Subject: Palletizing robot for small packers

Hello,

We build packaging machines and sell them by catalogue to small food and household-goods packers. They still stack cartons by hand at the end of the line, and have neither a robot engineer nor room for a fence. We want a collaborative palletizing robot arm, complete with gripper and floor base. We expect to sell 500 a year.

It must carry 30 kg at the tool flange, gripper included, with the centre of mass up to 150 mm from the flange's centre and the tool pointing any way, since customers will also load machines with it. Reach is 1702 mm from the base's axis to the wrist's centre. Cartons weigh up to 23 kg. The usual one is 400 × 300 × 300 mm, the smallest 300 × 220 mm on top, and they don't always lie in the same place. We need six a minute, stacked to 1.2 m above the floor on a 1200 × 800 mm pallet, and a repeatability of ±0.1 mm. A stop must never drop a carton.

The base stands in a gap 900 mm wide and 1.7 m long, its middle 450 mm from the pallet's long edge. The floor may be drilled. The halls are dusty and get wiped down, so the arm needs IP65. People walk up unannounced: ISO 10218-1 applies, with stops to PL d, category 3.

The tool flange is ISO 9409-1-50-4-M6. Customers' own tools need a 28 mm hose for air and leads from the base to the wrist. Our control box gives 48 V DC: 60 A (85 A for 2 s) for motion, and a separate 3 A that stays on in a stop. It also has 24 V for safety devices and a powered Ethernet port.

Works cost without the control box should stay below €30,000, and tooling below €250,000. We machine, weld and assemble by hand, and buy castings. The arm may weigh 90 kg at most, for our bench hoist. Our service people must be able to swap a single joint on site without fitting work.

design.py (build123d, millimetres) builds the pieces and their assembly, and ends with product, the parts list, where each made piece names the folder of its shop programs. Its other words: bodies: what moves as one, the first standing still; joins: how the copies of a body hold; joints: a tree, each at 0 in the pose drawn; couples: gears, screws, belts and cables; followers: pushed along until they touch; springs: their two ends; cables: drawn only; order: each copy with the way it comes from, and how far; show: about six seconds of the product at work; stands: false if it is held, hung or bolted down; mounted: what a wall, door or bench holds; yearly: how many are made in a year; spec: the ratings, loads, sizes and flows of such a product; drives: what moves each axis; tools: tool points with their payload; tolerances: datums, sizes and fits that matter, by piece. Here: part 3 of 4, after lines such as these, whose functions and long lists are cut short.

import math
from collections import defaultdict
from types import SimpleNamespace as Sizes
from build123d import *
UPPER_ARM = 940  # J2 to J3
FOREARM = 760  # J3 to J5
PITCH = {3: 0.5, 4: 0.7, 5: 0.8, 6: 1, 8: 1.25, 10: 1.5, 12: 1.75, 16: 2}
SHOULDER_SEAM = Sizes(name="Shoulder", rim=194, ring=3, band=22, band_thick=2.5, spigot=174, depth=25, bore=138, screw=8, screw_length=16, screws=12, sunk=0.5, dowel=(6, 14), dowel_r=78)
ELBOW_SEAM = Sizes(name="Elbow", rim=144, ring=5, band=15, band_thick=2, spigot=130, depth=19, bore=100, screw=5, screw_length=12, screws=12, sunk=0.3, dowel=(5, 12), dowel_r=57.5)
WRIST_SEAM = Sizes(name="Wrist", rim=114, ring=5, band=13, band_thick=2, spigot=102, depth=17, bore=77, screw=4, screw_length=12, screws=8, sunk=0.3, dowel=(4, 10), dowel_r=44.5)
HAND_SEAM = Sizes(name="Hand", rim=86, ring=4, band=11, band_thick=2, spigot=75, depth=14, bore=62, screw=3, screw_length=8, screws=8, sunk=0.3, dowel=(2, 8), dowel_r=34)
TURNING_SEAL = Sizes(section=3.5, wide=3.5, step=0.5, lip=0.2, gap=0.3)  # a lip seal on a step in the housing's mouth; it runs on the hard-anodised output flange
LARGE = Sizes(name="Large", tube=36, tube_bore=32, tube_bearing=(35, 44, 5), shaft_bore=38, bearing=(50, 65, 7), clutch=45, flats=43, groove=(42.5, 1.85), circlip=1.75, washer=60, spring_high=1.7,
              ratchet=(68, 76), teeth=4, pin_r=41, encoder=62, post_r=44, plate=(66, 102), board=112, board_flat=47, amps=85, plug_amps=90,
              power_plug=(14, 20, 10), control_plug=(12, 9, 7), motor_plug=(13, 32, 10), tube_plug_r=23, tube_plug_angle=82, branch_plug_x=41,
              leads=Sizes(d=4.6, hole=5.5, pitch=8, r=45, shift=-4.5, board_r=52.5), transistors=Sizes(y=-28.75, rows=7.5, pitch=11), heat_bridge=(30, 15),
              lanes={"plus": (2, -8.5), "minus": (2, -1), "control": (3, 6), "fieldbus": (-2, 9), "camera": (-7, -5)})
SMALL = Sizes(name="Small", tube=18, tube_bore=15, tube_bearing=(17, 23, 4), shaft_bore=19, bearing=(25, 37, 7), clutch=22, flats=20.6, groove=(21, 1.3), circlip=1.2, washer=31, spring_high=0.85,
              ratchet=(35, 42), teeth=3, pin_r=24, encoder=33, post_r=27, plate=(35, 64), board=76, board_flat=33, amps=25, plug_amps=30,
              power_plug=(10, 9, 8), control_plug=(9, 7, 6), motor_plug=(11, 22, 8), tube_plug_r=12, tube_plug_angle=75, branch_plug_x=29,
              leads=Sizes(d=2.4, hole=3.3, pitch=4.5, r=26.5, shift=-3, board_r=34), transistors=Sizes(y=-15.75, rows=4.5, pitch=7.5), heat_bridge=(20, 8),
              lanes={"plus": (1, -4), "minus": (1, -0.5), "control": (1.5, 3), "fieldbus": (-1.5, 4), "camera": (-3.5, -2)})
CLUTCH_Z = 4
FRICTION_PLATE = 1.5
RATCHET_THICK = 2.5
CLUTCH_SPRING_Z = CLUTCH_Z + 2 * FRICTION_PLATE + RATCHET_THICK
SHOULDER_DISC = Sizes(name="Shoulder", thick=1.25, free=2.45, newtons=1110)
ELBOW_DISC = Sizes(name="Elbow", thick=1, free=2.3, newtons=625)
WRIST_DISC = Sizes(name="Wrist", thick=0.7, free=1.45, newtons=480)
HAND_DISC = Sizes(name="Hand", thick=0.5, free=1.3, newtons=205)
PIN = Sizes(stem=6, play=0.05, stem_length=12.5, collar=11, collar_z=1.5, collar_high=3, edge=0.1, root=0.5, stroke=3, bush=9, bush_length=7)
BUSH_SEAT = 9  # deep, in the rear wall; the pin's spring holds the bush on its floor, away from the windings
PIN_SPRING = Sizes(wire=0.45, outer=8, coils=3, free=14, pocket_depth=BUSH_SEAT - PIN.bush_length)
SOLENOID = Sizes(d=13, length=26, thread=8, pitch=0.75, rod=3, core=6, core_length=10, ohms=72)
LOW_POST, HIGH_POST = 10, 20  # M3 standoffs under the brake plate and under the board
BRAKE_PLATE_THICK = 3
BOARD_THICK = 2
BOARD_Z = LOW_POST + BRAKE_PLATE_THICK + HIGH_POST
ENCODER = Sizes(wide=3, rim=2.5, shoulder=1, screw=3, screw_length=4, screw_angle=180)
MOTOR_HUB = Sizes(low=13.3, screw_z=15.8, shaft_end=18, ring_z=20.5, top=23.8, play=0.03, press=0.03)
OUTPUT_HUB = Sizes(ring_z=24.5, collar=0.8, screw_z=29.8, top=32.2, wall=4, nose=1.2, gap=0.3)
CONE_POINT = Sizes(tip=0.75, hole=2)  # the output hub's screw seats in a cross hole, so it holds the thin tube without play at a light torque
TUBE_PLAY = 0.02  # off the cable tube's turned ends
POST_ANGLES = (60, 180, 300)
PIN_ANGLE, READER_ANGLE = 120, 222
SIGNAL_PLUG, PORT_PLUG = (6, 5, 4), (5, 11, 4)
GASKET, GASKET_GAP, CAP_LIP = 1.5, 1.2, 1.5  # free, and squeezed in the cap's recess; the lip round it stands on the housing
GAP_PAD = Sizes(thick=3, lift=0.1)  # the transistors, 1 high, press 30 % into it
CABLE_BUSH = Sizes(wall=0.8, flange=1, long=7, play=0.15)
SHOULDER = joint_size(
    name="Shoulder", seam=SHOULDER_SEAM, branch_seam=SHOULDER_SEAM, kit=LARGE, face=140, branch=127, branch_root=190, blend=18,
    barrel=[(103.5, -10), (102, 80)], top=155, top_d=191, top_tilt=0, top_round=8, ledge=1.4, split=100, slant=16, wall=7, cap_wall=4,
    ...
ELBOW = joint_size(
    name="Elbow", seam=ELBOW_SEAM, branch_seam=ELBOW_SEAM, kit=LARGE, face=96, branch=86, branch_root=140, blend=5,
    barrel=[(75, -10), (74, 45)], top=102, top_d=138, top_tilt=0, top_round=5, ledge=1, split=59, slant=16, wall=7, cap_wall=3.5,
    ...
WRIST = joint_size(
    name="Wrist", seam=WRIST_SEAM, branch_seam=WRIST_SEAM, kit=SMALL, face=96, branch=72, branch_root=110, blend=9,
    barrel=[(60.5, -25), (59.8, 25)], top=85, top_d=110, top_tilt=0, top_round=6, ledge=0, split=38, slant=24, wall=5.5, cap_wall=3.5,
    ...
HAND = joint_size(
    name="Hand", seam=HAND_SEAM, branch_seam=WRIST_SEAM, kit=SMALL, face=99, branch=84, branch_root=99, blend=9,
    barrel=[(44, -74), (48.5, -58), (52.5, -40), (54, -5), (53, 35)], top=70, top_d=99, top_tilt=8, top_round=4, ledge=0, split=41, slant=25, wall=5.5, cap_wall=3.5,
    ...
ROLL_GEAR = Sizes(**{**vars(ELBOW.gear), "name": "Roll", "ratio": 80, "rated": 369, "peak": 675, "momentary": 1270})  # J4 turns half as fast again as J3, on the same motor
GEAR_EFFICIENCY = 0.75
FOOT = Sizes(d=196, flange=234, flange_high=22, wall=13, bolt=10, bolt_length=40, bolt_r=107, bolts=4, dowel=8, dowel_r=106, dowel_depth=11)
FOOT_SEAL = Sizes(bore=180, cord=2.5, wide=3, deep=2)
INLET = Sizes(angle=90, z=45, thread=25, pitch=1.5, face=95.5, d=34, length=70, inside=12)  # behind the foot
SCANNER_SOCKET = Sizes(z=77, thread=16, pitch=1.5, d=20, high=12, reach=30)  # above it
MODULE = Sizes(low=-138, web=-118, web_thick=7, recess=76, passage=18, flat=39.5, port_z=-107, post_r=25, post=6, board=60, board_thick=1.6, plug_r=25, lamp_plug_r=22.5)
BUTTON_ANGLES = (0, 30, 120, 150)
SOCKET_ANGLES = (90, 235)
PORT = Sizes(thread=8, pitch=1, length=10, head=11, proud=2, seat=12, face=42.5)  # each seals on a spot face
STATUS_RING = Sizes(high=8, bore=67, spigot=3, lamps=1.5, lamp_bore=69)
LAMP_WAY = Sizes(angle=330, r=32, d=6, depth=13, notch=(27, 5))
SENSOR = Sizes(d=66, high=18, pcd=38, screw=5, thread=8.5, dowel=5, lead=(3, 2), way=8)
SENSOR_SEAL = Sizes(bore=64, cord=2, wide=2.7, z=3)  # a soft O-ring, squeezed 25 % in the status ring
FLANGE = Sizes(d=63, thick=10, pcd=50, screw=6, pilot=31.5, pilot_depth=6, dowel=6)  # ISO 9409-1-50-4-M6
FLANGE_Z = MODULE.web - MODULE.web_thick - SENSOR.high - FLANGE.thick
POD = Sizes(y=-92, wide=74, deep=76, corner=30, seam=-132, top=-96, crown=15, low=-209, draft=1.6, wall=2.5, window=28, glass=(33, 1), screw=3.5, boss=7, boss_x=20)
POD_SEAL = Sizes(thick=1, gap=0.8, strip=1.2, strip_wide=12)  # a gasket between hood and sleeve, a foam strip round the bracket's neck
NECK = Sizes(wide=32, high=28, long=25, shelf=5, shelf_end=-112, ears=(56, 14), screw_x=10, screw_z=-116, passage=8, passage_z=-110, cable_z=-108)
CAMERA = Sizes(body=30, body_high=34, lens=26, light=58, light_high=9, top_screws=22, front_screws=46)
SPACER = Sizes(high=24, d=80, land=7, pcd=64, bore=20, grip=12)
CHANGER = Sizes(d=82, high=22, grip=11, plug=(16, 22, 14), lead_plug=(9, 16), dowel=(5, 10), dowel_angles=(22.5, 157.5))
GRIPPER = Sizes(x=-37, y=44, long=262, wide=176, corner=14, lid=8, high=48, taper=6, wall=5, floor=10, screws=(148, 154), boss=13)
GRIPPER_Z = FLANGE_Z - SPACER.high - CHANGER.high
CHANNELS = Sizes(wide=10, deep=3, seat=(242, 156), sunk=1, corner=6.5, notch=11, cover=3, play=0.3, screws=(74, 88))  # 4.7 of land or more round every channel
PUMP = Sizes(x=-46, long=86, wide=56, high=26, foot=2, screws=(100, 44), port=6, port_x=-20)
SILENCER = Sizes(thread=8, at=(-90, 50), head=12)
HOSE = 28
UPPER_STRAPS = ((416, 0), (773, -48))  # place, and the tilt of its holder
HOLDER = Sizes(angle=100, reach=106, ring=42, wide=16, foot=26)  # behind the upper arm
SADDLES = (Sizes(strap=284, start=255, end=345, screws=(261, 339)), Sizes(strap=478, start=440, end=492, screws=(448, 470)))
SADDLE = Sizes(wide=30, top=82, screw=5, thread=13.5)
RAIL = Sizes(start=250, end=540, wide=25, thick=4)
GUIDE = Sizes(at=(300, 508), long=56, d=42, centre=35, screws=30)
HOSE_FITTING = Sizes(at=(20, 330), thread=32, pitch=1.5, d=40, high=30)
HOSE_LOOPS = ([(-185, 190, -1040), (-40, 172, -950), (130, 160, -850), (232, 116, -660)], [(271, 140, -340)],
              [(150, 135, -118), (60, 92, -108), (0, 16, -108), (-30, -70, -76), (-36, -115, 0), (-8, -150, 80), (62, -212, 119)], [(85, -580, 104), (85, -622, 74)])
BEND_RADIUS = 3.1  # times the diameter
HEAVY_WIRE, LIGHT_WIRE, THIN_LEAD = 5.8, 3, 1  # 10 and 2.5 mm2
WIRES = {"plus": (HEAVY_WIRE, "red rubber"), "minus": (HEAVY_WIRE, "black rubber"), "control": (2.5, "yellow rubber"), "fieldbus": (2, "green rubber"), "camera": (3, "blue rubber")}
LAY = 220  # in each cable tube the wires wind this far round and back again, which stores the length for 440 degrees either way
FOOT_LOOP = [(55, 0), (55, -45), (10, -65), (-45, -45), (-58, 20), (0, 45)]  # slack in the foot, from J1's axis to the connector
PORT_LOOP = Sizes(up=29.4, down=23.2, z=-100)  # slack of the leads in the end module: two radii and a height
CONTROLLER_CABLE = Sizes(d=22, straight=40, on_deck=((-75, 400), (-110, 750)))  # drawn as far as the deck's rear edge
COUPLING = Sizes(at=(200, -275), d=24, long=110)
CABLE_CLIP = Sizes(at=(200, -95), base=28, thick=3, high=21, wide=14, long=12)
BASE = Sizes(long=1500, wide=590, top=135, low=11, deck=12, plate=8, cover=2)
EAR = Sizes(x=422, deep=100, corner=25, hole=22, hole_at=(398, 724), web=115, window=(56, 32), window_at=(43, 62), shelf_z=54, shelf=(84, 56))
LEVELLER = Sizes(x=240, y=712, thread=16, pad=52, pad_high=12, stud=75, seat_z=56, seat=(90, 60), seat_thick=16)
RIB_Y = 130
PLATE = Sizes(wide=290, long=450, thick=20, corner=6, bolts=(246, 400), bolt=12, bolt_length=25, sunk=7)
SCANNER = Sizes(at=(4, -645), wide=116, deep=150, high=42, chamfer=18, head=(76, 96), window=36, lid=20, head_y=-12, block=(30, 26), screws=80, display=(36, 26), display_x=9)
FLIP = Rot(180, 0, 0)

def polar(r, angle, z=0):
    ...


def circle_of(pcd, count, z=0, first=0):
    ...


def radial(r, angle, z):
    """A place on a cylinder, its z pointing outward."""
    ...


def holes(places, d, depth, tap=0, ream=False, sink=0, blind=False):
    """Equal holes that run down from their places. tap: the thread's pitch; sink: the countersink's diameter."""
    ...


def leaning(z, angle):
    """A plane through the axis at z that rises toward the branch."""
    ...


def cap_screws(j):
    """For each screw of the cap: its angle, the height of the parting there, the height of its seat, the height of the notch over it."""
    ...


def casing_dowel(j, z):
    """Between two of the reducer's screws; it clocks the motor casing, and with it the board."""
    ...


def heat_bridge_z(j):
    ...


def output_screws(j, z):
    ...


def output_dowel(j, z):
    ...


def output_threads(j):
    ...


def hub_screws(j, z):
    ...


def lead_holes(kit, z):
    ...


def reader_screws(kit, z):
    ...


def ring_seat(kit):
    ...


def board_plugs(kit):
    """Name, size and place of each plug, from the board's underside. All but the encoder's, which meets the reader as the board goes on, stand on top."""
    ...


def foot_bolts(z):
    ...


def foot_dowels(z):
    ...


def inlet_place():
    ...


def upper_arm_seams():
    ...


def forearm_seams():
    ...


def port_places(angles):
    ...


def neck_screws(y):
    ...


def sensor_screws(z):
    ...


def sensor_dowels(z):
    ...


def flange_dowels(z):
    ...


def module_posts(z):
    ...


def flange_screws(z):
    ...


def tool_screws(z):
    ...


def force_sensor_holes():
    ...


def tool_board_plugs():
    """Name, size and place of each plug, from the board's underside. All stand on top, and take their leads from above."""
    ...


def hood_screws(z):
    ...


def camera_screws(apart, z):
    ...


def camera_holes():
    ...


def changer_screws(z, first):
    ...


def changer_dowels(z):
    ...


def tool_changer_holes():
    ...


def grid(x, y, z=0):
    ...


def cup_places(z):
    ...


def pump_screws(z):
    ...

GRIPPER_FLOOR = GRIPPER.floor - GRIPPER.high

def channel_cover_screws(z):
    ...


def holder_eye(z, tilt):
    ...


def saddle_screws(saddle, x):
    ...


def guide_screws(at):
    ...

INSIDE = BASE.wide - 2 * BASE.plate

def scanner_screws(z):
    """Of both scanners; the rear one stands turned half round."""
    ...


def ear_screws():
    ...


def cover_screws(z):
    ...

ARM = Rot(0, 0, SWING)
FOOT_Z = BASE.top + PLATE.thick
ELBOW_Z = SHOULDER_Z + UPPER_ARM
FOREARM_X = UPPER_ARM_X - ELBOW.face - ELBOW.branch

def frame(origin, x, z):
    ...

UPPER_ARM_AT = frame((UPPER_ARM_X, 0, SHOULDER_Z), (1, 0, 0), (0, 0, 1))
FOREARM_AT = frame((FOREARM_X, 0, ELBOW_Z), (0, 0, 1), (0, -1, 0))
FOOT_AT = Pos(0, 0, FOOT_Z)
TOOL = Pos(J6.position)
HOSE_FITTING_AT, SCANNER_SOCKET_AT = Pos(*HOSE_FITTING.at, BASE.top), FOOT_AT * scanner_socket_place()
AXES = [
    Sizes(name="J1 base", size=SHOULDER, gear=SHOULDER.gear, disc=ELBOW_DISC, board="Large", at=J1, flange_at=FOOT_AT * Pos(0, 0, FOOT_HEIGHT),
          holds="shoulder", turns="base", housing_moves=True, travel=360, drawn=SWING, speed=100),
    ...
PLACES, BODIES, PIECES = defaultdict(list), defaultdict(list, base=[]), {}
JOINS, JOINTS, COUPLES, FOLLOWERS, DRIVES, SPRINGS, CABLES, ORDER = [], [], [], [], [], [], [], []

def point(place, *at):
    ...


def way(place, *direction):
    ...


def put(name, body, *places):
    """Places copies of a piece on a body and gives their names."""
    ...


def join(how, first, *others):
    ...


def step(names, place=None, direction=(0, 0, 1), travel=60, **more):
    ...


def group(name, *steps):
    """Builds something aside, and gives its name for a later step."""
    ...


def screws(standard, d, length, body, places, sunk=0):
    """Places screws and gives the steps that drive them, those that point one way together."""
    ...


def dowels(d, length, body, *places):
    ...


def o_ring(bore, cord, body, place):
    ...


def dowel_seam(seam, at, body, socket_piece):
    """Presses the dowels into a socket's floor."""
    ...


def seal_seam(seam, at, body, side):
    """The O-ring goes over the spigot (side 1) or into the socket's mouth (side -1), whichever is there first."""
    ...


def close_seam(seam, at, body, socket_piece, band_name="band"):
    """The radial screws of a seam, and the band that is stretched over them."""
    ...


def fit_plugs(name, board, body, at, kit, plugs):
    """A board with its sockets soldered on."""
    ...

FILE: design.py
def build_joint(axis):
    """Places one joint's pieces and builds it on the bench. The cap goes on last of all, after the harness.
    With the board off and the two hubs' set screws slack, it comes apart again in the reverse order."""
    j, at, flange_at, link, out = axis.size, axis.at, axis.flange_at, axis.holds, axis.turns
    kit, g, label, output_at = j.kit, axis.gear, axis.name[:2], flange_at * Pos(0, 0, j.face)
    rotor_body, pin_body, plunger_body, ratchet_body = f"{label} rotor", f"{label} brake pin", f"{label} plunger", f"{label} ratchet"
    rear, gear, output_gear, keyed = at * Pos(0, 0, j.rear), at * Pos(0, 0, j.output), output_at * Pos(0, 0, j.output), Rot(0, 0, ENCODER.screw_angle - 90)

    def own(name, body, *places):
        return put(f"{j.name} {name}", body, *places)

    def shared(name, body, *places):
        return put(f"{kit.name} {name}", body, *places)

    def behind(names, travel=60):
        return step(names, at, (0, 0, 1), travel)

    def ahead(names, travel):
        return step(names, at, (0, 0, -1), travel)

    def set_screw_at(tip, z):
        return rear * radial(tip + ENCODER.screw_length, ENCODER.screw_angle, z)

    wave, flexspline, *rings = [put(f"{g.name} {name}", body, place) for name, body, place in (
        ("wave generator", rotor_body, gear), ("flexspline", out, output_gear), ("circular spline", link, gear),
        ("output bearing outer ring", link, gear), ("output bearing inner ring", out, output_gear), ("input bearing", out, output_gear))]
    reducer = sum(rings, wave + flexspline)
    shaft, rotor = own("rotor shaft", rotor_body, at * keyed), own("motor rotor", rotor_body, at * Pos(0, 0, j.stack))
    inner, outer = shared("rotor bearing inner ring", rotor_body, at * Pos(0, 0, j.bearing)), shared("rotor bearing outer ring", link, at * Pos(0, 0, j.bearing))
    join("glue", rotor, shaft)
    join("press", inner, shaft)
    rotor_group = group(f"{label} reducer and rotor", step(reducer), behind(shaft, 10),
                        *screws("ISO4762", j.hub.screw, j.hub.screw_length, rotor_body, [at * p for p in hub_screws(j, j.casing - 0.5 + j.hub.screw)]), behind(rotor, 110), behind(inner + outer, 40))

    pin_at, plate_top = rear * polar(kit.pin_r, PIN_ANGLE), LOW_POST + BRAKE_PLATE_THICK
    casing, stator, pin_bush = own("motor casing", link, at), own("motor stator", link, at * Pos(0, 0, j.stack)), put("Catch bush", link, pin_at * Pos(0, 0, -BUSH_SEAT))
    join("glue", stator, casing)
    join("press", pin_bush, casing)
    stator_group = group(f"{label} stator", step(casing), behind(pin_bush, 20), ahead(shared("bearing spring", link, at * Pos(0, 0, j.bearing + kit.bearing[2])), 100),
                         ahead(stator + own("motor windings", link, at * Pos(0, 0, j.stack)), 100))

    flange, tube = own("output flange", out, flange_at), own("cable tube", out, at * Pos(0, 0, j.tube_z))
    dowel = dowels(g.dowel, 2 * g.dowel, out, output_at * output_dowel(j, j.output - g.dowel))
    front_bush = shared("cable bush", out, flange_at * Pos(0, 0, j.seam.depth - CABLE_BUSH.flange))
    rear_bush = shared("cable bush", out, output_at * Pos(0, 0, j.tube_z + j.tube_length + CABLE_BUSH.flange) * FLIP)
    join("glue", tube, flange, front_bush, rear_bush)
    join("press", dowel, flange)
    flange_group = group(f"{label} output", step(flange), dowel_seam(j.seam, flange_at, out, flange), behind(tube, 30), behind(dowel, 20), ahead(front_bush, 40), behind(rear_bush, 20))

    pin_spring, pin = put("Catch spring", link, pin_at * Pos(0, 0, -PIN_SPRING.pocket_depth)), put("Catch pin", pin_body, pin_at)
    solenoid, plunger = put("Brake solenoid", link, pin_at * Pos(0, 0, plate_top)), put("Brake solenoid plunger", plunger_body, pin_at * Pos(0, 0, plate_top))
    plates = shared("friction plate", rotor_body, *[rear * keyed * Pos(0, 0, z) for z in (CLUTCH_Z, CLUTCH_Z + FRICTION_PLATE + RATCHET_THICK)])
    ratchet = shared("ratchet", ratchet_body, rear * Rot(0, 0, PIN_ANGLE + 180 / kit.teeth) * Pos(0, 0, CLUTCH_Z + FRICTION_PLATE))
    clutch_spring, circlip = put(f"{axis.disc.name} clutch spring", rotor_body, rear * Pos(0, 0, CLUTCH_SPRING_Z)), shared("circlip", rotor_body, rear * Pos(0, 0, j.circlip))
    brake_group = group(f"{label} brake", step(shared("brake plate", link, rear * Pos(0, 0, LOW_POST))), behind(solenoid + plunger),
                        behind(shared("encoder reader", link, rear * Pos(0, 0, plate_top))), *screws("ISO4762", 3, 6, link, [rear * p for p in reader_screws(kit, plate_top + 3)]))

    motor_hub, motor_ring = shared("motor hub", rotor_body, rear), shared("motor encoder ring", rotor_body, rear * Pos(0, 0, MOTOR_HUB.ring_z))
    output_hub, output_ring = shared("output hub", out, rear), shared("output encoder ring", out, rear * Pos(0, 0, OUTPUT_HUB.ring_z))
    tube_bearing_at = rear * Pos(0, 0, MOTOR_HUB.top - kit.tube_bearing[2])
    tube_inner, tube_outer = shared("tube bearing inner ring", out, tube_bearing_at), shared("tube bearing outer ring", rotor_body, tube_bearing_at)
    join("glue", motor_ring, motor_hub)
    join("glue", output_ring, output_hub)
    join("press", tube_outer, motor_hub)
    motor_hub_group = group(f"{label} motor hub", step(motor_hub), behind(motor_ring, 10), behind(tube_inner + tube_outer, 10))
    output_hub_group = group(f"{label} output hub", step(output_hub), ahead(output_ring, 10))
    cone_at = set_screw_at((kit.tube_bearing[0] - TUBE_PLAY - CONE_POINT.hole + CONE_POINT.tip) / 2, OUTPUT_HUB.screw_z)

    board_at = rear * Pos(0, 0, BOARD_Z)
    board_group = fit_plugs(f"{label} board", put(f"{axis.board} drive board", link, board_at), link, board_at, kit, board_plugs(kit))

    def posts(z):
        return [rear * polar(kit.post_r, a, z) for a in POST_ANGLES]

    axis.housing, axis.flange = own("housing", link, at), flange
    casing_pin, seal = dowels(*j.casing_dowel, link, at * casing_dowel(j, j.casing)), own("turning seal", link, gear)
    join("press", axis.housing, casing_pin, seal)
    axis.unit = group(
        f"{label} joint", step(axis.housing), ahead(casing_pin, 120), ahead(stator_group, 220), ahead(rotor_group, 230),
        *screws("ISO4762", g.screw, g.screw_length, link, [gear * p * FLIP for p in circle_of(g.pcd, g.screws, g.recess, g.first)]), ahead(seal, 20),
        behind(pin_spring), behind(pin), behind(plates[:1]), behind(ratchet), behind(plates[1:]), behind(clutch_spring), behind(circlip),
        behind(motor_hub_group), *screws("ISO4026", ENCODER.screw, ENCODER.screw_length, rotor_body, [set_screw_at(kit.flats / 2, MOTOR_HUB.screw_z)], sunk=4),
        ahead(flange_group, j.tube_length + 20), *screws("ISO4762", g.output_screw, g.output_length, out, [flange_at * p * FLIP for p in output_screws(j, j.seam.depth)]),
        behind(output_hub_group), step(put("Cone point screw", out, cone_at), cone_at, travel=10),
        behind(put(f"Standoff M3x{LOW_POST}", link, *posts(0))), behind(brake_group), behind(put(f"Standoff M3x{HIGH_POST}", link, *posts(plate_top))),
        behind(board_group), *screws("ISO4762", 3, 6, link, posts(BOARD_Z + BOARD_THICK)))

    gasket, cap = own("cap gasket", link, at * leaning(j.split, j.slant).location * Pos(0, 0, (GASKET_GAP - GASKET) / 2)), own("cap", link, at)
    bridge, pad = own("heat bridge", link, at * Pos(0, kit.transistors.y)), shared("gap pad", link, at * Pos(0, kit.transistors.y, heat_bridge_z(j)))
    join("glue", bridge, cap, pad)  # heat-conducting epoxy in the cap; the pad sticks by itself
    axis.capping = [behind(gasket, 100), behind(group(f"{label} cap", step(cap), ahead(bridge, 110), ahead(pad, 110)), 110)]
    axis.capping += screws("ISO4762", j.cap_screw, j.cap_screw_length, link, [at * polar(j.cap_r, angle, seat) for angle, _, seat, _ in cap_screws(j)], sunk=75)

    centre, direction = point(at), way(at, 0, 0, 1)
    parent, child = (out, link) if axis.housing_moves else (link, out)
    stroke = {"type": "slide", "on": link, "at": point(pin_at), "axis": direction, "range": [0, PIN.stroke]}
    JOINTS.extend([
        {"name": axis.name, "type": "hinge", "on": parent, "moves": child, "at": centre, "axis": direction, "range": [-axis.travel - axis.drawn, axis.travel - axis.drawn]},
        {"name": rotor_body, "type": "hinge", "on": link, "moves": rotor_body, "at": centre, "axis": direction},
        {"name": ratchet_body, "type": "hinge", "on": rotor_body, "moves": ratchet_body, "at": centre, "axis": direction, "holds_by": plates[1:] + ratchet},
        {"name": plunger_body, "moves": plunger_body, **stroke, "holds_by": plunger + solenoid}, {"name": pin_body, "moves": pin_body, **stroke}])
    COUPLES.append({"follows": rotor_body, "drive": axis.name, "ratio": g.ratio if axis.housing_moves else -g.ratio, "between": wave + flexspline, "unit": True})
    FOLLOWERS.append({"joint": pin_body, "between": pin + plunger, "toward": 1})
    SPRINGS.append({"copy": pin_spring[0], "from": [link, point(pin_at, 0, 0, -PIN_SPRING.pocket_depth)], "to": [pin_body, point(pin_at, 0, 0, PIN.collar_z)]})
    geared = g.ratio * GEAR_EFFICIENCY
    DRIVES.append({"joint": axis.name, "by": stator + rotor, "rated": int(min(j.motor.torque * geared, g.rated)), "peak": int(min(j.motor.peak * geared, g.peak)), "speed": axis.speed, "brake": True})


def build_base():
    under, end = BASE.top - BASE.deck, BASE.long / 2
    upright, turns = Rot(90, 0, 0), (Rot(0, 0, 0), Rot(0, 0, 180))

    def corners(x, y, z, thick):
        """A flat plate at all four corners; at two of them it lies turned over."""
        return [turn * place for turn in turns for place in (Pos(x, y, z), Pos(-x, y, z + thick) * Rot(0, 180, 0))]

    deck = put("Deck", "base", Pos(0, 0, under))
    side_at = [turn * Pos(INSIDE / 2, 0, BASE.low) * Rot(0, 0, 90) * upright for turn in turns]
    sides = put("Side wall", "base", *side_at)
    end_at = [turn * Pos(0, BASE.cover + BASE.plate - end, BASE.low) * upright for turn in turns]
    ends, ribs = put("End wall", "base", *end_at), put("Rib", "base", *[turn * Pos(0, -RIB_Y, under) * upright for turn in turns])
    web_y = end - EAR.deep
    webs = put("Ear web", "base", *[turn * place for turn in turns for place in (Pos(BASE.wide / 2, web_y + BASE.plate, BASE.low + BASE.plate) * upright,
                                                                                 Pos(-BASE.wide / 2, web_y, BASE.low + BASE.plate) * Rot(0, 0, 180) * upright)])
    shelves = put("Ear shelf", "base", *corners(BASE.wide / 2, web_y + BASE.plate, EAR.shelf_z, BASE.plate))
    ears = put("Ear plate", "base", *corners(BASE.wide / 2, web_y, BASE.low, BASE.plate))
    seats = put("Foot seat", "base", *corners(LEVELLER.x, LEVELLER.y, LEVELLER.seat_z, LEVELLER.seat_thick))
    join("weld", deck, sides, ends, ribs, webs)  # MAG fillet welds, stitched along the deck; those of the end walls lie on their inner side
    join("weld", sides, ends, ribs)
    for k, side in enumerate((0, 1, 1, 0)):
        join("weld", [sides[side]], [webs[k]], [shelves[k]], [ears[k]], [seats[k]])
        join("weld", [webs[k]], [shelves[k]], [ears[k]])
        join("weld", [seats[k]], [ends[1 - k // 2]])
    below = (Pos(), (0, 0, -1), 130)
    frame_group = group("floor base", step(deck), *[step(names, *below) for names in (sides, ribs, ends, seats, webs, shelves, ears)])
    feet = put("Levelling foot", "base", *grid(2 * LEVELLER.x, 2 * LEVELLER.y))
    nuts = put("Lock nut", "base", *grid(2 * LEVELLER.x, 2 * LEVELLER.y, LEVELLER.seat_z - 8))
    feet_groups = [group(f"levelling foot {k + 1}", step([foot]), step([nut], Pos(), travel=45))[0] for k, (foot, nut) in enumerate(zip(feet, nuts))]
    steps = [step(frame_group), *[step([name], *below) for name in feet_groups]]
    for at in end_at:
        steps += [step(put("End cover", "base", at * Pos(0, 0, BASE.plate)), at, travel=20), *screws("ISO7380", 5, 10, "base", [at * p for p in cover_screws(BASE.plate + BASE.cover)])]
    steps += screws("ISO7380", 5, 6, "base", [at * p for at in side_at for p in ear_screws()])  # they take the pallet sensors' brackets, which belong to the site

    s, scanners = SCANNER, []
    for scanner_at in [turn * Pos(*SCANNER.at, BASE.top) for turn in turns]:  # one alone is blind behind
        scanner = put("Scanner body", "base", scanner_at) + put("Scanner head", "base", scanner_at * Pos(0, s.head_y, s.high)) + put("Scanner terminal block", "base", scanner_at * Pos(0, s.deep / 2, s.high - 14))
        scanners.append(step(scanner + put("Scanner display", "base", scanner_at), Pos()))
    clip = put("Cable clip", "base", Pos(*CABLE_CLIP.at, BASE.top))
    join("glue", clip, deck)  # it sticks by itself
    coupling = put("Cable coupling", "base", Pos(*COUPLING.at, BASE.top + COUPLING.d / 2) * upright)
    join("rests", coupling, deck)
    steps += [*scanners, *screws("ISO4762", 5, 20, "base", [p * FLIP for p in scanner_screws(under)]),
              step(clip, Pos()), step(put("Hose fitting", "base", HOSE_FITTING_AT), Pos()), step(coupling, Pos())]

    plate = put("Adapter plate", "base", Pos(0, 0, BASE.top))
    pins = dowels(FOOT.dowel, 20, "base", *foot_dowels(FOOT_Z - 10))
    join("press", pins, plate)
    seal = o_ring(FOOT_SEAL.bore, FOOT_SEAL.cord, "base", FOOT_AT * Pos(0, 0, FOOT_SEAL.deep - FOOT_SEAL.cord / 2))
    foot_group = group("foot", step(put("Foot", "base", FOOT_AT)), step(seal, *below))
    return steps + [step(plate, Pos()), *screws("ISO4762", PLATE.bolt, PLATE.bolt_length, "base", grid(*PLATE.bolts, FOOT_Z - PLATE.sunk)), step(pins, Pos()), step(foot_group, Pos()),
                    *screws("ISO4762", FOOT.bolt, FOOT.bolt_length, "base", foot_bolts(FOOT_Z + FOOT.flange_high)),
                    *[step(put(name, "base", at), at, travel=20) for name, at in (("Controller connector", FOOT_AT * inlet_place()), ("Scanner socket", SCANNER_SOCKET_AT))]]


def build_arm():
    """The joints and tubes, from the foot outward. Each length of the harness is threaded before its seam is closed, and plugged in from above before the caps go on."""
    one, two, three, four, five, six = AXES

    def by_its_output(axis):
        return [seal_seam(axis.size.seam, axis.flange_at, axis.turns, 1), step(axis.unit, axis.at, (0, 0, 1), 40), *close_seam(axis.size.seam, axis.flange_at, axis.turns, axis.flange, "joint band")]

    def by_its_branch(axis, seam_at, seam, body, socket_piece):
        return [seal_seam(seam, seam_at, body, -1), step(axis.unit, axis.at, (-1, 0, 0), 40), *close_seam(seam, seam_at, body, socket_piece)]

    upper_arm, forearm = put("Upper arm", "upper arm", UPPER_ARM_AT), put("Forearm", "forearm", FOREARM_AT)
    (_, low), (_, high), (_, tip) = *upper_arm_seams(), forearm_seams()[1]
    upper_arm_group = group("upper arm tube", step(upper_arm), *[dowel_seam(seam, UPPER_ARM_AT * at, "upper arm", upper_arm) for seam, at in upper_arm_seams()])
    forearm_group = group("forearm tube", step(forearm), dowel_seam(WRIST_SEAM, FOREARM_AT * tip, "forearm", forearm))
    return [*by_its_output(one), *by_its_output(two),
            seal_seam(SHOULDER_SEAM, UPPER_ARM_AT * low, "upper arm", 1), step(upper_arm_group, Pos(), travel=40), *close_seam(SHOULDER_SEAM, UPPER_ARM_AT * low, "upper arm", upper_arm),
            *by_its_branch(three, UPPER_ARM_AT * high, ELBOW_SEAM, "upper arm", upper_arm),
            *by_its_branch(four, three.flange_at, ELBOW_SEAM, "elbow", three.flange),
            seal_seam(ELBOW_SEAM, four.flange_at, "forearm", -1), step(forearm_group, FOREARM_AT, travel=40), *close_seam(ELBOW_SEAM, four.flange_at, "forearm", four.flange),
            *by_its_branch(five, FOREARM_AT * tip, WRIST_SEAM, "forearm", forearm),
            *by_its_branch(six, five.flange_at, WRIST_SEAM, "wrist", five.flange)]

def build_tool():
    """All leads are plugged into the tool board from above while the module lies open on the bench. Its harness goes up J6's tube as the module is put on."""
    def on(name, *places):
        return put(name, "tool", *[TOOL * place for place in places or [Pos()]])

    def screwed(standard, d, length, places):
        return screws(standard, d, length, "tool", [TOOL * place for place in places])

    def above(names, travel=40):
        return step(names, TOOL, (0, 0, 1), travel)

    def below(names, travel=40):
        return step(names, TOOL, (0, 0, -1), travel)

    module, status, lamps = on("End module"), on("Status ring"), on("Status lamps")
    join("glue", status, module, lamps)
    board_z, floor = MODULE.web + MODULE.post, POD.low + POD.wall
    ports = [(name, place) for name, angles in (("Teach button", BUTTON_ANGLES), ("Tool socket", SOCKET_ANGLES)) for place in port_places(angles)]
    board = fit_plugs("tool board", on("Tool board", Pos(0, 0, board_z)), "tool", TOOL * Pos(0, 0, board_z), SMALL, tool_board_plugs())
    light = group("status light", step(status), above(lamps))
    sleeve, glass = on("Camera sleeve"), on("Camera glass", Pos(0, POD.y, floor))
    join("glue", glass, sleeve)
    sleeve_group = group("camera sleeve", step(sleeve), above(glass, 90))
    flange = on("Tool flange")
    upper_pins, lower_pins = (dowels(SENSOR.dowel, 2 * SENSOR.dowel, "tool", *[TOOL * place * Pos(0, 0, -SENSOR.dowel) for place in places])
                              for places in (sensor_dowels(MODULE.web - MODULE.web_thick), flange_dowels(FLANGE_Z + FLANGE.thick)))
    join("press", upper_pins, module)
    join("press", lower_pins, flange)
    flange_group = group("tool flange", step(flange), above(lower_pins))
    sensor_seal = o_ring(SENSOR_SEAL.bore, SENSOR_SEAL.cord, "tool", TOOL * Pos(0, 0, FLANGE_Z + FLANGE.thick + SENSOR_SEAL.z))
    sensor_group = group("force sensor", step(on("Force sensor")), step(sensor_seal, in_place="opened"))
    bracket, neck_seal, pod_gasket = on("Camera bracket"), on("Camera neck seal"), on("Camera gasket", Pos(0, 0, POD.seam - (POD_SEAL.gap + POD_SEAL.thick) / 2))
    join("glue", neck_seal, bracket)  # it sticks by itself
    module_group = group(
        "end module", step(module), below(upper_pins), below(sensor_group), *screwed("ISO4762", SENSOR.screw, 14, sensor_screws(MODULE.web)), below(light),
        below(flange_group), *screwed("ISO4762", SENSOR.screw, 12, flange_screws(FLANGE_Z + SENSOR.screw + 0.5)),
        *[step(on(name, place), TOOL * place, travel=15) for name, place in ports],
        above(on(f"Standoff M3x{MODULE.post}", *module_posts(MODULE.web))), above(board), *screwed("ISO4762", 3, 6, module_posts(board_z + MODULE.board_thick)),
        step(bracket, TOOL, (0, -1, 0), 20), *screwed("ISO4762", 4, 35, neck_screws(-MODULE.flat - NECK.long)), above(neck_seal),
        below(on("Camera")), *screwed("ISO4762", 3, 10, camera_screws(CAMERA.top_screws, POD.seam + NECK.shelf)),
        above(on("Camera hood")), *screwed("TAPPING", POD.screw, 13, hood_screws(POD.seam)),
        below(pod_gasket, 90), below(sleeve_group, 90), *screwed("ISO7380", 3, 8, [p * FLIP for p in camera_screws(CAMERA.front_screws, POD.low)]))

    lid_at = Pos(GRIPPER.x, GRIPPER.y, GRIPPER_Z)
    body_at = lid_at * Pos(0, 0, -GRIPPER.lid)
    floor_at = body_at * Pos(0, 0, GRIPPER_FLOOR)
    body, cover, lid = on("Gripper body", body_at), on("Channel cover", floor_at), on("Gripper lid", lid_at)
    bumpers = on("Gripper bumper", *[lid_at * Rot(0, 0, turn) * Pos(0, GRIPPER.wide / 2) for turn in (0, 180)])
    join("glue", cover, body)  # sealant round the channels and the pump's port; six screws hold it down, and the cups' threads are sealed too
    join("glue", bumpers, lid)  # they stick by themselves
    cups = [below(on("Suction cup fitting", body_at * place) + on("Suction cup", body_at * place), 12) for place in cup_places(-GRIPPER.high)]
    gripper = group("gripper body", step(body), above(cover), above(on("Vacuum pump", floor_at * Pos(0, 0, CHANNELS.cover))),
                    *screwed("ISO4762", 4, 10, [floor_at * p for p in pump_screws(CHANNELS.cover + PUMP.foot)]),
                    *screwed("ISO4762", 4, 8, [floor_at * p for p in channel_cover_screws(CHANNELS.cover)[-2:]]), *cups)
    spacer_pins, lid_pins = (dowels(*CHANGER.dowel, "tool", *[TOOL * p for p in changer_dowels(z - CHANGER.dowel[1] / 2)]) for z in (GRIPPER_Z + CHANGER.high, GRIPPER_Z))
    join("press", lid_pins, lid)
    lid_group = group("gripper lid", step(lid), above(lid_pins), above(on("Silencer", lid_at * Pos(*SILENCER.at))), step(bumpers[:1], TOOL, (0, 1, 0), 10), step(bumpers[1:], TOOL, (0, -1, 0), 10))
    spacer, dowel = on("Tool spacer"), dowels(FLANGE.dowel, 14, "tool", TOOL * polar(FLANGE.pcd / 2, 0, FLANGE_Z - 7))
    join("press", dowel + spacer_pins, spacer)
    spacer_group = group("tool spacer", step(spacer), above(dowel), below(spacer_pins))
    six, (lid_screws,) = AXES[-1], screwed("ISO10642", 5, 20, [lid_at * p for p in grid(*GRIPPER.screws)])
    under_the_wrist = [{"put": lid_screws["put"][k:k + 2], "path": [[0, 0, lid_screws["travel"]], [side * GRIPPER.long, 0, 0]]} for k, side in ((0, -1), (2, 1))]
    return [seal_seam(HAND_SEAM, six.flange_at, "tool", -1), below(module_group), *close_seam(HAND_SEAM, six.flange_at, "tool", six.flange),
            below(spacer_group), *screwed("ISO4762", FLANGE.screw, 20, tool_screws(FLANGE_Z - SPACER.grip)),
            below(on("Tool changer")), *screwed("ISO4762", 6, 20, changer_screws(GRIPPER_Z + CHANGER.high - CHANGER.grip, 0)),
            below(lid_group), *screwed("ISO4762", 6, 16, changer_screws(GRIPPER_Z - GRIPPER.lid, 45)),
            below(gripper), *under_the_wrist]


HOLDERS_AT = UPPER_ARM_AT * Rot(0, 0, HOLDER.angle)
RAIL_AT = frame((FOREARM_X, 0, ELBOW_Z + SADDLE.top), (0, -1, 0), (0, 0, 1))


def build_hose():
    steps = []
    for name, clip, tube, body, at in (("Lower", "holder", "Upper arm-1", "upper arm", HOLDERS_AT), ("Upper", "holder", "Upper arm-1", "upper arm", HOLDERS_AT),
                                       ("Rear", "saddle", "Forearm-1", "forearm", FOREARM_AT), ("Front", "saddle", "Forearm-1", "forearm", FOREARM_AT)):
        holder, strap = put(f"{name} hose {clip}", body, at), put(f"{name} strap", body, at)
        join("tie", strap, [tube], holder)  # a hook-and-loop strap, drawn tight
        steps += [step(holder, at, (1, 0, 0), 20), step(strap, in_place="tied")]
    rail = group("hose rail", step(put("Hose rail", "forearm", RAIL_AT)), step(put("Hose guide", "forearm", *[RAIL_AT * Pos(at, 0, RAIL.thick) for at in GUIDE.at]), RAIL_AT),
                 *screws("ISO10642", 4, 12, "forearm", [RAIL_AT * place for at in GUIDE.at for place in guide_screws(at)]))
    return [*steps, step(rail, RAIL_AT),
            *screws("ISO4762", SADDLE.screw, 16, "forearm", [FOREARM_AT * place for saddle in SADDLES for place in saddle_screws(saddle, SADDLE.top + RAIL.thick)])]


for each in AXES:
    build_joint(each)
LAST_STEPS = build_base() + build_arm() + build_tool() + [s for each in AXES for s in each.capping] + build_hose()
ORDER += LAST_STEPS


# ================================================================ cables
# Supply rails, all from the control box and, but for the rear scanner's, through the controller connector in the foot, whose shell earths the arm:
#   48 V motor bus     60 A, 85 A for 2 s, behind the box's two contactors and a 63 A fuse. It feeds only the three-phase bridges. The box takes up braking power in a shunt.
#                      Two wires of 10 mm2 and 90 A plugs as far as J4. J4's board passes it on through a 25 A fuse, 2.5 mm2 and 30 A plugs to J5 and J6, which hold their joint draw under that.
#   48 V control rail  3 A, fused, by a pair of its own, 0.5 mm2. It stays on in every stop, and the box's battery keeps it up for two minutes after the mains fail.
#                      It feeds the brake solenoids, which pull in one after another.
#     12 V, 1 A        made from it on each drive board: gate drivers; 5 V and 3.3 V for encoder reader and processor.
#     24 V, 1.6 A      made from it on the tool board: force sensor; behind a 2 A fuse both tool sockets, with three inputs and three outputs; the gripper's pump, valve and vacuum sensor.
#     5 V, 3.3 V       made from it on the tool board: status lamps, buttons, processor.
#   24 V, 0.3 A        each scanner, with its two safe outputs: the front one from the controller connector to the socket above it, and on by the scanner's cable; the rear one by its own cable from the box.
#   Camera             by one unbroken screened Ethernet cable from the controller connector, which also powers it.
# Each motor hangs on the bridge of its joint's drive board by three leads. At the joints' peak torques they carry 84 (J1, J2), 56 (J3), 57 (J4), 23 (J5) and 14 A (J6);
# the large boards and motor plugs are laid out for 85 A, the small ones for 25 A.
# Each brake solenoid hangs on that board's low-side switch, each encoder reader is plugged into it from below. A twisted pair carries the fieldbus from board to board.
# Force sensor, lamps, buttons and sockets have their leads to the tool board.
# Stops, to IEC 60204-1; the control rail, and so the gripper's vacuum, the encoders and the fieldbus, stay on in all of them:
#   either scanner     category 2: the drives brake the arm on its path and hold it under watch. No pin falls in. It starts again only by a button in sight of the ground beside the base, which neither scanner sees.
#   stop button        category 1: the drives brake the arm and turn each loaded joint against its load to where a tooth all but rests on its pin, the pins fall in at rest, and after 1 s at the latest the contactors open the motor bus.
#   loss of a drive    category 0: only then do the pins fall in at speed, and the clutches slip.
# With the motor bus dead, the release switch on the hand controller and a teach button together lift the pins joint by joint, so that one person can move the arm;
# the bridges then short the motors, which lets the links sink only slowly.
# The harness is loose single wires of the finest strand. Their crimped contacts are threaded one by one, then clicked into the plugs. Their ties are left out
def cable(d, finish, *corners):
    """A cable through its corners (body, place), each rounded to the least bend radius, or (body, place, radius). With the radius None it runs smoothly along the place's z."""
    bodies, places, radii = zip(*[(body, place, radius[0] if radius else 0) for body, place, *radius in corners])
    at = [place.position for place in places]
    ways = [(b - a).normalized() for a, b in zip(at, at[1:])]
    through = [(bodies[0], at[0], ways[0])]
    for k, (before, after) in enumerate(zip(ways, ways[1:]), 1):
        half, radius = math.radians(before.get_angle(after)) / 2, max(BEND_RADIUS * d, radii[k] or 0)
        reach = max(radius * math.tan(half), d / 2)
        if radii[k] is None:
            along = Plane(places[k]).z_dir
            through.append((bodies[k], at[k], along * math.copysign(1, along.dot(before))))
        elif half > math.radians(10):
            middle = at[k] + (after - before).normalized() * radius * (1 / math.cos(half) - 1)
            through += [(bodies[k], at[k] - before * reach, before), (bodies[k], middle, (before + after).normalized()), (bodies[k], at[k] + after * reach, after)]
        elif half > math.radians(0.01):
            through += [(bodies[k], at[k] - before * reach, before), (bodies[k], at[k] + after * reach, after)]
    through.append((bodies[-1], at[-1], ways[-1]))
    apart = [entry for entry, after in zip(through, through[1:]) if (entry[1] - after[1]).length > 0.3] + through[-1:]
    CABLES.append({"d": d, "finish": finish, "through": [[body, [round(v, 3) for v in p], [round(v, 4) for v in u]] for body, p, u in apart]})


def two_wires(body, apart, *places):
    """Both leads of a small part, side by side."""
    for side, finish in ((1, "red rubber"), (-1, "black rubber")):
        cable(THIN_LEAD, finish, *[(body, Pos(Vector(*apart) * side * 0.55 * THIN_LEAD) * place) for place in places])


def plug_mouth(j, end, wire, side):
    """Where a wire enters the drive board's plug toward the tube or the branch, in the joint's frame."""
    name, pole = {"plus": ("power", -1), "minus": ("power", 1), "control": ("control", -1), "fieldbus": ("control", 1)}[wire]
    _, (long, wide, high), place = board_plugs(j.kit)[f"{end} {name}"]
    return (Pos(0, 0, j.rear + BOARD_Z) * place * Pos(side * long / 2, pole * wide / 4, 0.62 * high)).position


def top_of(j, wire, end):
    """The wire's end on top of the board. The camera's cable has no plug there, and passes between those toward the branch."""
    if wire == "camera":
        return Vector(j.kit.branch_plug_x - (j.kit.power_plug[0] + 3) * (end == "tube"), 0, j.rear + BOARD_Z + BOARD_THICK + 5)
    return plug_mouth(j, end, wire, -1 if end == "tube" else 1)


def up_the_tube(axis, wire):
    """From the mouth of the output flange through the cable tube to the top of the board. In the tube the wires wind round each other, one way and back."""
    j, lane, top = axis.size, axis.size.kit.lanes[wire], top_of(axis.size, wire, "tube")
    entry = (axis.at.inverse() * axis.flange_at * Pos(1, 0)).position
    first = (math.degrees(math.atan2(entry.Y, entry.X)) - j.kit.tube_plug_angle + 180) % 360 - 180
    long, count = j.tube_length - j.kit.tube / 2, 12

    def wound(t):
        angle = j.kit.tube_plug_angle + first * math.cos(math.pi * t / 2) ** 2 + LAY * math.sin(math.pi * t) ** 2
        return (axis.at * polar(0, angle, j.tube_z + t * long) * Pos(*lane)).position

    corners = [(axis.turns, axis.flange_at * Pos(*lane, j.seam.depth - j.kit.tube / 4))]
    corners += [(axis.holds, Plane(wound(k / count), z_dir=wound((k + 0.01) / count) - wound((k - 0.01) / count)).location, None) for k in range(count + 1)]
    return corners + [(axis.holds, axis.at * polar(0, j.kit.tube_plug_angle, top.Z) * Pos(*lane)), (axis.holds, axis.at * Pos(top))]


def down_the_branch(axis, wire, *beyond):
    """From the top of the board, past the motor and out along the branch as far as beyond."""
    j, top = axis.size, top_of(axis.size, wire, "branch")
    low = j.cable_z + WIRES[wire][0] * (wire == "camera")  # it crosses over the others
    corners = [(top.X, top.Z), (j.cable_x, top.Z), (j.cable_x, low), *[(x, low) for x in beyond]]
    return [(axis.holds, axis.at * Pos(x, top.Y, z), j.kit.tube / 2 * bool(k)) for k, (x, z) in enumerate(corners)]


def round_the_foot(wire):
    """From the controller connector once round the foot to J1's axis; each wire keeps its place in the bundle."""
    (up, across), z = LARGE.lanes[wire], FOOT_Z + INLET.z
    line = [Vector(0, 0), *[Vector(*p) for p in FOOT_LOOP], Vector(0, INLET.face - INLET.inside)]
    left = [Vector(0, 0, 1).cross(b - a).normalized() for a, b in zip(line, line[1:])]
    shifts = [Vector(up, across), *[(a + b) * across / (1 + a.dot(b)) for a, b in zip(left, left[1:])], left[-1] * across]
    return [("base", Pos(p + shift + Vector(0, 0, z + up)), LARGE.tube / 2) for p, shift in zip(line, shifts)][::-1]


def lay_harness(wire):
    """Its lengths from the foot outward. The motor bus ends at J6's board; the camera's cable is all of one length."""
    one, two, three, four, five, six = AXES
    d, finish = WIRES[wire]
    row, board = top_of(SHOULDER, wire, "branch").Y, TOOL * Pos(0, 0, MODULE.web + MODULE.post)
    lengths = [[*round_the_foot(wire), *up_the_tube(one, wire)[1:]],
               [*down_the_branch(one, wire), *up_the_tube(two, wire)],
               [*down_the_branch(two, wire, 200), ("upper arm", UPPER_ARM_AT * Pos(1.5 * row + 16, 0, UPPER_ARM / 2)), *down_the_branch(three, wire, 200)[::-1]],
               [*up_the_tube(three, wire)[::-1], *down_the_branch(four, wire)[::-1]],
               [*up_the_tube(four, wire)[::-1], ("forearm", four.flange_at * Pos(*LARGE.lanes[wire], -FOREARM / 4)), *down_the_branch(five, wire, 150)[::-1]],
               [*up_the_tube(five, wire)[::-1], *down_the_branch(six, wire)[::-1]]]
    if wire == "camera":
        to_camera = [(*SMALL.lanes[wire], PORT_LOOP.z), (0, -MODULE.board / 2, NECK.cable_z), (0, POD.y, NECK.cable_z), (0, POD.y, POD.seam)]
        return cable(d, finish, *sum(lengths, []), *up_the_tube(six, wire)[:0:-1], *[("tool", TOOL * Pos(*p)) for p in to_camera])
    if d < HEAVY_WIRE:
        _, (_, wide, high), plug = tool_board_plugs()["control"]
        pole = board * plug * Pos(0, wide / 4 * (-1 if wire == "control" else 1), high)
        lengths.append([*up_the_tube(six, wire)[::-1], ("tool", pole * Pos(0, 0, 3)), ("tool", pole)])
    for k, corners in enumerate(lengths):
        cable(min(d, LIGHT_WIRE) if k > 3 else d, finish, *corners)


def lay_joint_leads(axis):
    j, kit, link, leads = axis.size, axis.size.kit, axis.holds, axis.size.kit.leads
    board = j.rear + BOARD_Z
    for hole in lead_holes(kit, 0):
        moved = Pos(leads.shift, leads.r - leads.board_r) * hole
        corners = [(hole, j.stack + j.motor.stack + j.overhang), (hole, j.rear + 6), (moved, board - 6), (moved, board + BOARD_THICK)]
        cable(leads.d, "orange rubber", *[(link, axis.at * place * Pos(0, 0, z)) for place, z in corners])
    coil, plug = polar(kit.pin_r, PIN_ANGLE, board), Pos(0, 0, board - BOARD_THICK) * board_plugs(kit)["brake"][2]
    top = SOLENOID.length - HIGH_POST
    two_wires(link, way(axis.at * polar(0, PIN_ANGLE + math.degrees(7 / kit.pin_r)), 1, 0, 0),
              *[axis.at * place * Pos(0, 0, z) for place, z in ((coil, top), (coil, top + 4), (plug, top + 4), (plug, BOARD_THICK + SIGNAL_PLUG[2]))])


def lay_tool_leads():
    """The leads of sockets, sensor and lamps are drawn as two wires each"""
    def lead(d, finish, *places):
        cable(d, finish, *[("tool", TOOL * place) for place in places])

    def pair(angle, *corners):
        two_wires("tool", way(polar(0, angle), 0, 1, 0), *[TOOL * polar(r, angle, z) for r, z in corners])

    loop, plugs = PORT_LOOP, MODULE.web + MODULE.post + MODULE.board_thick + SIGNAL_PLUG[2]
    for angle in BUTTON_ANGLES + SOCKET_ANGLES:
        pair(angle, (PORT.face - PORT.length, MODULE.port_z), (loop.up, MODULE.port_z), (loop.up, loop.z), (loop.down, loop.z), (loop.down, plugs))
    lamps, under = MODULE.low + STATUS_RING.spigot + STATUS_RING.lamps, MODULE.web - MODULE.web_thick
    pair(LAMP_WAY.angle, (35.5, lamps), (34.1, under + 1), (loop.up, MODULE.web + 3), (loop.up, loop.z), (MODULE.lamp_plug_r, loop.z), (MODULE.lamp_plug_r, plugs))
    sensor_plug = tuple(tool_board_plugs()["sensor"][2].position)[:2]
    two_wires("tool", (0, 1, 0), *[TOOL * Pos(*at, z) for at, z in ((SENSOR.lead, under), (SENSOR.lead, loop.z - 2), (sensor_plug, loop.z - 2), (sensor_plug, plugs))])
    pump_z = GRIPPER_Z - GRIPPER.lid - 16
    lead(3, "black rubber", Pos(0, 0, GRIPPER_Z), Pos(0, 0, pump_z), Pos(GRIPPER.x + PUMP.x + PUMP.long / 2, GRIPPER.y - 14, pump_z))
    plug_z, plug_x = GRIPPER_Z + CHANGER.high - 2 - CHANGER.plug[2] / 2, -CHANGER.d / 2 - CHANGER.plug[0] - CHANGER.lead_plug[1]
    socket = port_places(SOCKET_ANGLES)[-1]
    lead(5, "#30323a rubber", socket * Pos(0, 0, PORT.proud), socket * Pos(0, 0, 14), Pos(-116, -8, plug_z + 8), Pos(plug_x, 0, plug_z))


def lay_hose():
    """A corrugated conduit for a tool's own air and leads, free to slide in its holders, with a loop at the shoulder and at the elbow."""
    # It is drawn smooth, and its end at the wrist stays open, as this gripper has its own pump
    def free(body, x, y, z):
        return [body, point(ARM, x, y, ELBOW_Z + z)]

    eyes = [HOLDERS_AT * holder_eye(*strap) for strap in UPPER_STRAPS]
    guides = [RAIL_AT * Pos(at + side * GUIDE.long / 2, 0, RAIL.thick + GUIDE.centre) for at in GUIDE.at for side in (-1, 1)]
    through = [["base", point(HOSE_FITTING_AT, 0, 0, HOSE_FITTING.high), [0, 0, 1]], *[free("shoulder", *p) for p in HOSE_LOOPS[0]],
               ["upper arm", point(eyes[0]), way(eyes[0], 0, 0, 1)], *[free("upper arm", *p) for p in HOSE_LOOPS[1]],
               ["upper arm", point(eyes[1]), way(eyes[1], 0, 0, 1)], *[free("elbow", *p) for p in HOSE_LOOPS[2]],
               *[["forearm", point(place), way(RAIL_AT, 1, 0, 0)] for place in guides], *[free("forearm", *p) for p in HOSE_LOOPS[3]]]
    for k, entry in enumerate(through):
        if len(entry) == 2:
            ahead = Vector(*through[min(k + 1, len(through) - 1)][1]) - Vector(*through[k - 1][1])
            entry.append([round(v, 4) for v in ahead.normalized()])
    CABLES.append({"d": HOSE, "finish": "black plastic", "through": through})


def lay_scanner_cable():
    s, z, plug = SCANNER, BASE.top + COUPLING.d / 2, SCANNER_SOCKET_AT * radial(SCANNER_SOCKET.reach, 270, SCANNER_SOCKET.high)
    start = Pos(s.at[0] + s.wide / 2, s.at[1] + s.deep / 2 - s.block[0] / 2, BASE.top + s.high - 4)
    rear_start = Pos(s.wide / 2 - s.at[0], -start.position.Y, start.position.Z)
    cable(7, "#55565a rubber", ("base", rear_start), ("base", Pos(112, 592, BASE.top + 18)), ("base", Pos(112, BASE.long / 2, BASE.top + 4)))  # to the control box, drawn as far as the deck's rear edge
    cable(7, "#55565a rubber", ("base", start), ("base", Pos(126, -575, z + 6)), ("base", Pos(COUPLING.at[0], -450, z)), ("base", Pos(COUPLING.at[0], COUPLING.at[1] - COUPLING.long / 2, z)))
    cable(7, "black rubber", ("base", Pos(COUPLING.at[0], COUPLING.at[1] + COUPLING.long / 2, z)), ("base", Pos(COUPLING.at[0], -66, z)), ("base", Pos(186, 270, z), 40),
          ("base", Pos(110, 290, z + 14), 40), ("base", plug * Pos(0, 0, 45), 30), ("base", plug))
    inner, inlet = SCANNER_SOCKET_AT * Pos(0, 0, -INLET.inside), FOOT_AT * inlet_place() * Pos(-9.5, 0, -INLET.inside)
    cable(3.5, "grey rubber", *[("base", place) for place in (inner, inner * Pos(0, 0, -14), inlet * Pos(0, 0, -14), inlet)])


def lay_controller_cable():
    c, plug = CONTROLLER_CABLE, FOOT_AT * inlet_place() * Pos(0, 0, INLET.length)
    cable(c.d, "black rubber", *[("base", place) for place in (plug, plug * Pos(0, 0, c.straight), *[Pos(*at, BASE.top + c.d / 2) for at in c.on_deck])])


for each in WIRES:
    lay_harness(each)
for each in AXES:
    lay_joint_leads(each)
lay_tool_leads()
lay_hose()
lay_scanner_cable()
lay_controller_cable()


# ================================================================ what each piece is
GREY, DARK, LIGHT, BASE_GREY = "#726e6b paint", "#3b3c3f paint", "#c2c6ca paint", "#626466 paint"
CAST, WROUGHT, STEEL = "aluminium A356", "aluminium 6061-T6", "mild steel S235"


def made(name, material, finish, **more):
    PIECES[name] = {"folder": name.lower().replace(" ", "_"), "material": material, "finish": finish, **more}


def bought(name, what, material, finish, grams, **more):
    PIECES[name] = {"bought": what, "material": material, "finish": finish, "grams": grams, **more}


def threads(*groups):
    return [{"male": False, "d": h.d, "pitch": PITCH[h.d], "from": point(place), "to": point(place, 0, 0, -h.depth)} for h in groups for place in h.places]


def male(d, pitch, start, end):
    return {"male": True, "d": d, "pitch": pitch, "from": [0, 0, start], "to": [0, 0, end]}


def list_reducer(j, g):
    unit = (f"strain wave reducer, hollow unit {g.size} with two-row crossed roller bearing, {g.ratio} to 1, {g.rated} N m continuous, {g.peak} N m peak, "
            f"{g.momentary} N m momentary, {g.tilt} N m tilting")
    hub_holes = holes(hub_screws(j, g.length - 0.5), j.hub.screw, j.hub.screw_length - j.hub.screw + 2)
    for part, material, share, more in (("circular spline", "ductile iron", 0.34, {}), ("flexspline", "alloy steel", 0.03, {}), ("wave generator", "bearing steel", 0.17, {"threads": threads(hub_holes)}),
                                        ("output bearing outer ring", "bearing steel", 0.15, {}), ("output bearing inner ring", "bearing steel", 0.3, {"threads": threads(output_threads(j))}),
                                        ("input bearing", "bearing steel", 0.01, {})):
        bought(f"{g.name} {part}", unit, material, "bright steel", round(share * g.grams), **more)


def list_joint(j):
    m, name = j.motor, j.name
    made(f"{name} housing", CAST, GREY)
    made(f"{name} cap", "aluminium A380", DARK)
    made(f"{name} cap gasket", "rubber NBR", "black rubber")
    made(f"{name} band", "rubber NBR", "#4d4c4c rubber" if j is SHOULDER else "black rubber")
    made(f"{name} output flange", "aluminium 7075-T6", "anodised aluminium")
    made(f"{name} cable tube", WROUGHT, "aluminium")
    made(f"{name} rotor shaft", "steel C45", "blackened steel")
    made(f"{name} motor casing", WROUGHT, "aluminium")
    made(f"{name} heat bridge", WROUGHT, "aluminium")
    list_reducer(j, j.gear)
    bought(f"{name} turning seal", f"radial lip seal {j.track} x {j.seal_seat} x {TURNING_SEAL.wide}, greased lip on a steel case, made to order", "rubber NBR", "black rubber", round(j.track / 14))
    motor = f"frameless torque motor {m.d} x {m.stack}, bore {m.bore}, 48 V, {m.torque} N m at {m.rpm} rpm and {m.amps} A, {m.peak} N m peak"
    bought(f"{name} motor stator", motor, "laminated silicon steel", "steel", m.grams[0])
    bought(f"{name} motor windings", motor, "copper, potted", "copper", m.grams[1])
    bought(f"{name} motor rotor", motor, "steel ring with neodymium magnets", "nickel", m.grams[2])


def list_kit(kit, grams, discs):
    """grams: of its rotor bearing; the other small parts weigh in proportion."""
    name = kit.name
    made(f"{name} ratchet", "stainless steel 420", "ground steel")
    made(f"{name} friction plate", "phosphor bronze", "bronze")
    made(f"{name} cable bush", "PA6", "white plastic")
    made(f"{name} brake plate", "stainless steel 304", "steel")
    made(f"{name} drive board", "FR4", "green")
    for side, bits in (("motor", "17 bit"), ("output", "20 bit")):
        made(f"{name} {side} hub", WROUGHT, "aluminium")
        bought(f"{name} {side} encoder ring", f"magnetic encoder ring {kit.encoder}, bore {ring_seat(kit)}, absolute {bits}", "stainless steel", "black magnetic rim on steel", round(grams / 4.5))
    for part, size, weight in (("rotor", kit.bearing, grams), ("tube", kit.tube_bearing, grams / 4)):
        for race in ("inner", "outer"):
            bought(f"{name} {part} bearing {race} ring", f"thin section bearing {' x '.join(map(str, size))}, radial, clearance C3", "bearing steel", "ground steel", weight / 2)
    for disc in discs:
        bought(f"{disc.name} clutch spring", f"disc spring made to order, {kit.washer} x {kit.clutch + 0.2} x {disc.thick}, free height {disc.free}, {disc.newtons} N at {kit.spring_high}",
               "spring steel", "blackened steel", round(0.0062 * (kit.washer ** 2 - kit.clutch ** 2) * disc.thick, 1))
    bought(f"{name} bearing spring", f"wave spring washer for a bearing of {kit.bearing[1]}, at its working height", "spring steel", "steel", grams / 12, flexible=True)
    bought(f"{name} gap pad", f"self-adhesive thermal gap pad {kit.heat_bridge[0]} x {kit.heat_bridge[1]} x {GAP_PAD.thick}, 6 W/mK", "silicone", "light blue rubber", round(grams / 13, 1))
    bought(f"{name} circlip", f"shaft circlip DIN 471 {kit.clutch} x {kit.circlip}", "spring steel", "blackened steel", grams / 8, flexible=True)
    bought(f"{name} encoder reader", f"dual encoder read head for rings of {kit.encoder}, with a Wiegand turn counter, 5 V, BiSS-C", "PBT", "black plastic", 4)
    bought(f"{name} power plug", f"keyed board socket with plug, 2 poles, {kit.plug_amps} A", "PA6", "yellow plastic", kit.plug_amps / 10)
    bought(f"{name} motor plug", f"keyed board socket with plug, 3 poles, {kit.plug_amps} A", "PA6", "orange plastic", kit.plug_amps / 7.5)
    bought(f"{name} control plug", f"latching board socket with plug, 4 poles in two rows, {kit.control_plug[1]} wide, 5 A", "PA6", "white plastic", 1)


for each in (SHOULDER, ELBOW, WRIST, HAND):
    list_joint(each)
list_reducer(ELBOW, ROLL_GEAR)
PIECES["Shoulder joint band"] = {**PIECES["Shoulder band"], "finish": "#6a6663 rubber"}
list_kit(LARGE, 51, (SHOULDER_DISC, ELBOW_DISC))
list_kit(SMALL, 22, (WRIST_DISC, HAND_DISC))
made("Roll drive board", "FR4", "green")
bought("Catch bush", f"hardened and ground guide bush {PIN.stem} x {PIN.bush} x {PIN.bush_length}, 60 HRC", "tool steel", "ground steel", 1.9)
bought("Cone point screw", f"hexagon socket screw with cone point, DIN 914 M{ENCODER.screw} x {ENCODER.screw_length}", "steel", "blackened steel", 0.15,
       threads=[male(ENCODER.screw, PITCH[ENCODER.screw], 0, (ENCODER.screw - CONE_POINT.tip) / 2 - ENCODER.screw_length)])
made("Catch pin", "tool steel O1", "steel")
made("Catch spring", "spring steel", "steel")
for each, grams in (("Brake solenoid", 19), ("Brake solenoid plunger", 3)):
    bought(each, f"tubular push solenoid 2 W holding, 13 x 26, conical pole, {SOLENOID.ohms} ohm, stroke 3, 5 N pulsed with 48 V", "steel", "zinc steel", grams)
PIECES["Brake solenoid"]["threads"] = [male(SOLENOID.thread, SOLENOID.pitch, 0, -BRAKE_PLATE_THICK)]
bought("Signal plug", "latching board socket with plug, 1.25 pitch", "PA6", "white plastic", 0.3)
bought("Small port plug", "latching board socket with plug, 8 poles, 1.25 pitch, 2 A", "PA6", "white plastic", 0.6)
for each in (LOW_POST, HIGH_POST, MODULE.post):
    bought(f"Standoff M3x{each}", f"male-female hexagon standoff M3 x {each} + 6, 5.5 across flats, brass", "brass", "brass", round(0.2 * each + 0.2, 1),
           threads=[male(3, PITCH[3], -0.75, -6), *threads(holes([Pos(0, 0, each)], 3, min(6, each - 1)))])

made("Foot", CAST, "#aeb0b2 paint")
made("Upper arm", CAST, GREY)
made("Forearm", CAST, GREY)
bought("Controller connector", "circular hybrid connector M25, panel socket with plug, 2 x 90 A, 12 signal poles and a screened Ethernet insert, earthed shell, IP67", "zinc", "black plastic", 160,
       threads=[male(INLET.thread, INLET.pitch, 0, -INLET.inside)])

made("End module", WROUGHT, LIGHT)
made("Status ring", "acrylic", "translucent #cdbcf0 plastic")
made("Tool flange", "aluminium 7075-T6", "anodised aluminium")
made("Tool board", "FR4", "green")
made("Camera bracket", WROUGHT, LIGHT)
made("Camera hood", "PC-ABS", "#c2c6ca plastic")
made("Camera sleeve", "PC-ABS", "#c2c6ca plastic")
made("Camera gasket", "rubber NBR", "#c2c6ca rubber")
bought("Camera neck seal", "self-adhesive foam sealing strip 12 x 1.2", "EPDM foam", "#c2c6ca rubber", 0.3, flexible=True)
bought("Status lamps", "RGB LED ring 75 x 69, 5 V 0.5 W", "FR4", "white plastic", 3)
# 300 N and 30 N m are the sensor's measuring range, for guiding by hand and for contact work. Beyond it its stops carry the load, and the joints' own sensing watches for collisions.
bought("Force sensor", "six-axis force and torque sensor 66 x 18, measuring 300 N and 30 N m, with overload stops for 3000 N and 250 N m, 24 V, IP65", "aluminium", "aluminium", 160,
       threads=threads(*force_sensor_holes()))
bought("Camera", "colour camera 5 megapixels with autofocus lens and light, Ethernet, 3 W over its cable", "aluminium", "black plastic", 110, threads=threads(*camera_holes()))
bought("Camera glass", "coated glass disc 33 x 1", "glass", "clear", 2)
bought("Teach button", "sealed push button M8 with a seal under its head, 24 V 50 mA, IP67", "stainless steel", "black plastic", 3, threads=[male(PORT.thread, PORT.pitch, 0, -PORT.length)])
bought("Tool socket", "circular connector M8 A, 8 pins, panel, front mount with seal and loose wires, 30 V, 1.5 A, IP67", "brass", "nickel", 4, threads=[male(PORT.thread, PORT.pitch, 0, -PORT.length)])

made("Tool spacer", WROUGHT, "anodised aluminium")
made("Gripper lid", WROUGHT, "#cfd0d0 paint")
made("Gripper body", CAST, "#b9bab8 paint")
made("Channel cover", "aluminium 5052-H32", "aluminium")
bought("Tool changer", "quick tool changer 82 x 22 with contacts, 24 V 3 A, both halves latched", "aluminium", "#27487c paint", 220, threads=threads(*tool_changer_holes()))
bought("Vacuum pump", "diaphragm vacuum pump 24 V 30 W with driver, vacuum sensor, intake filter, check valve and normally shut release valve, 60 % vacuum, 20 l/min", "PA6", "black plastic", 260)
bought("Silencer", "sintered silencer M8", "sintered bronze", "bronze", 3, threads=[male(SILENCER.thread, PITCH[SILENCER.thread], 0, -7)])
bought("Gripper bumper", "self-adhesive edge strip 14 x 4", "rubber", "#3b3c3f rubber", 15)
# The valve in a cup's fitting shuts when that cup is open to the air, and then bleeds only 0.5 l/min. The pump's sensor reports the grip on a tool input before each lift.
SUCTION_CUP = "bellows suction cup 40 mm, 1.5 folds, silicone, 42 N, on a G1/8 male fitting with self-closing flow valve"
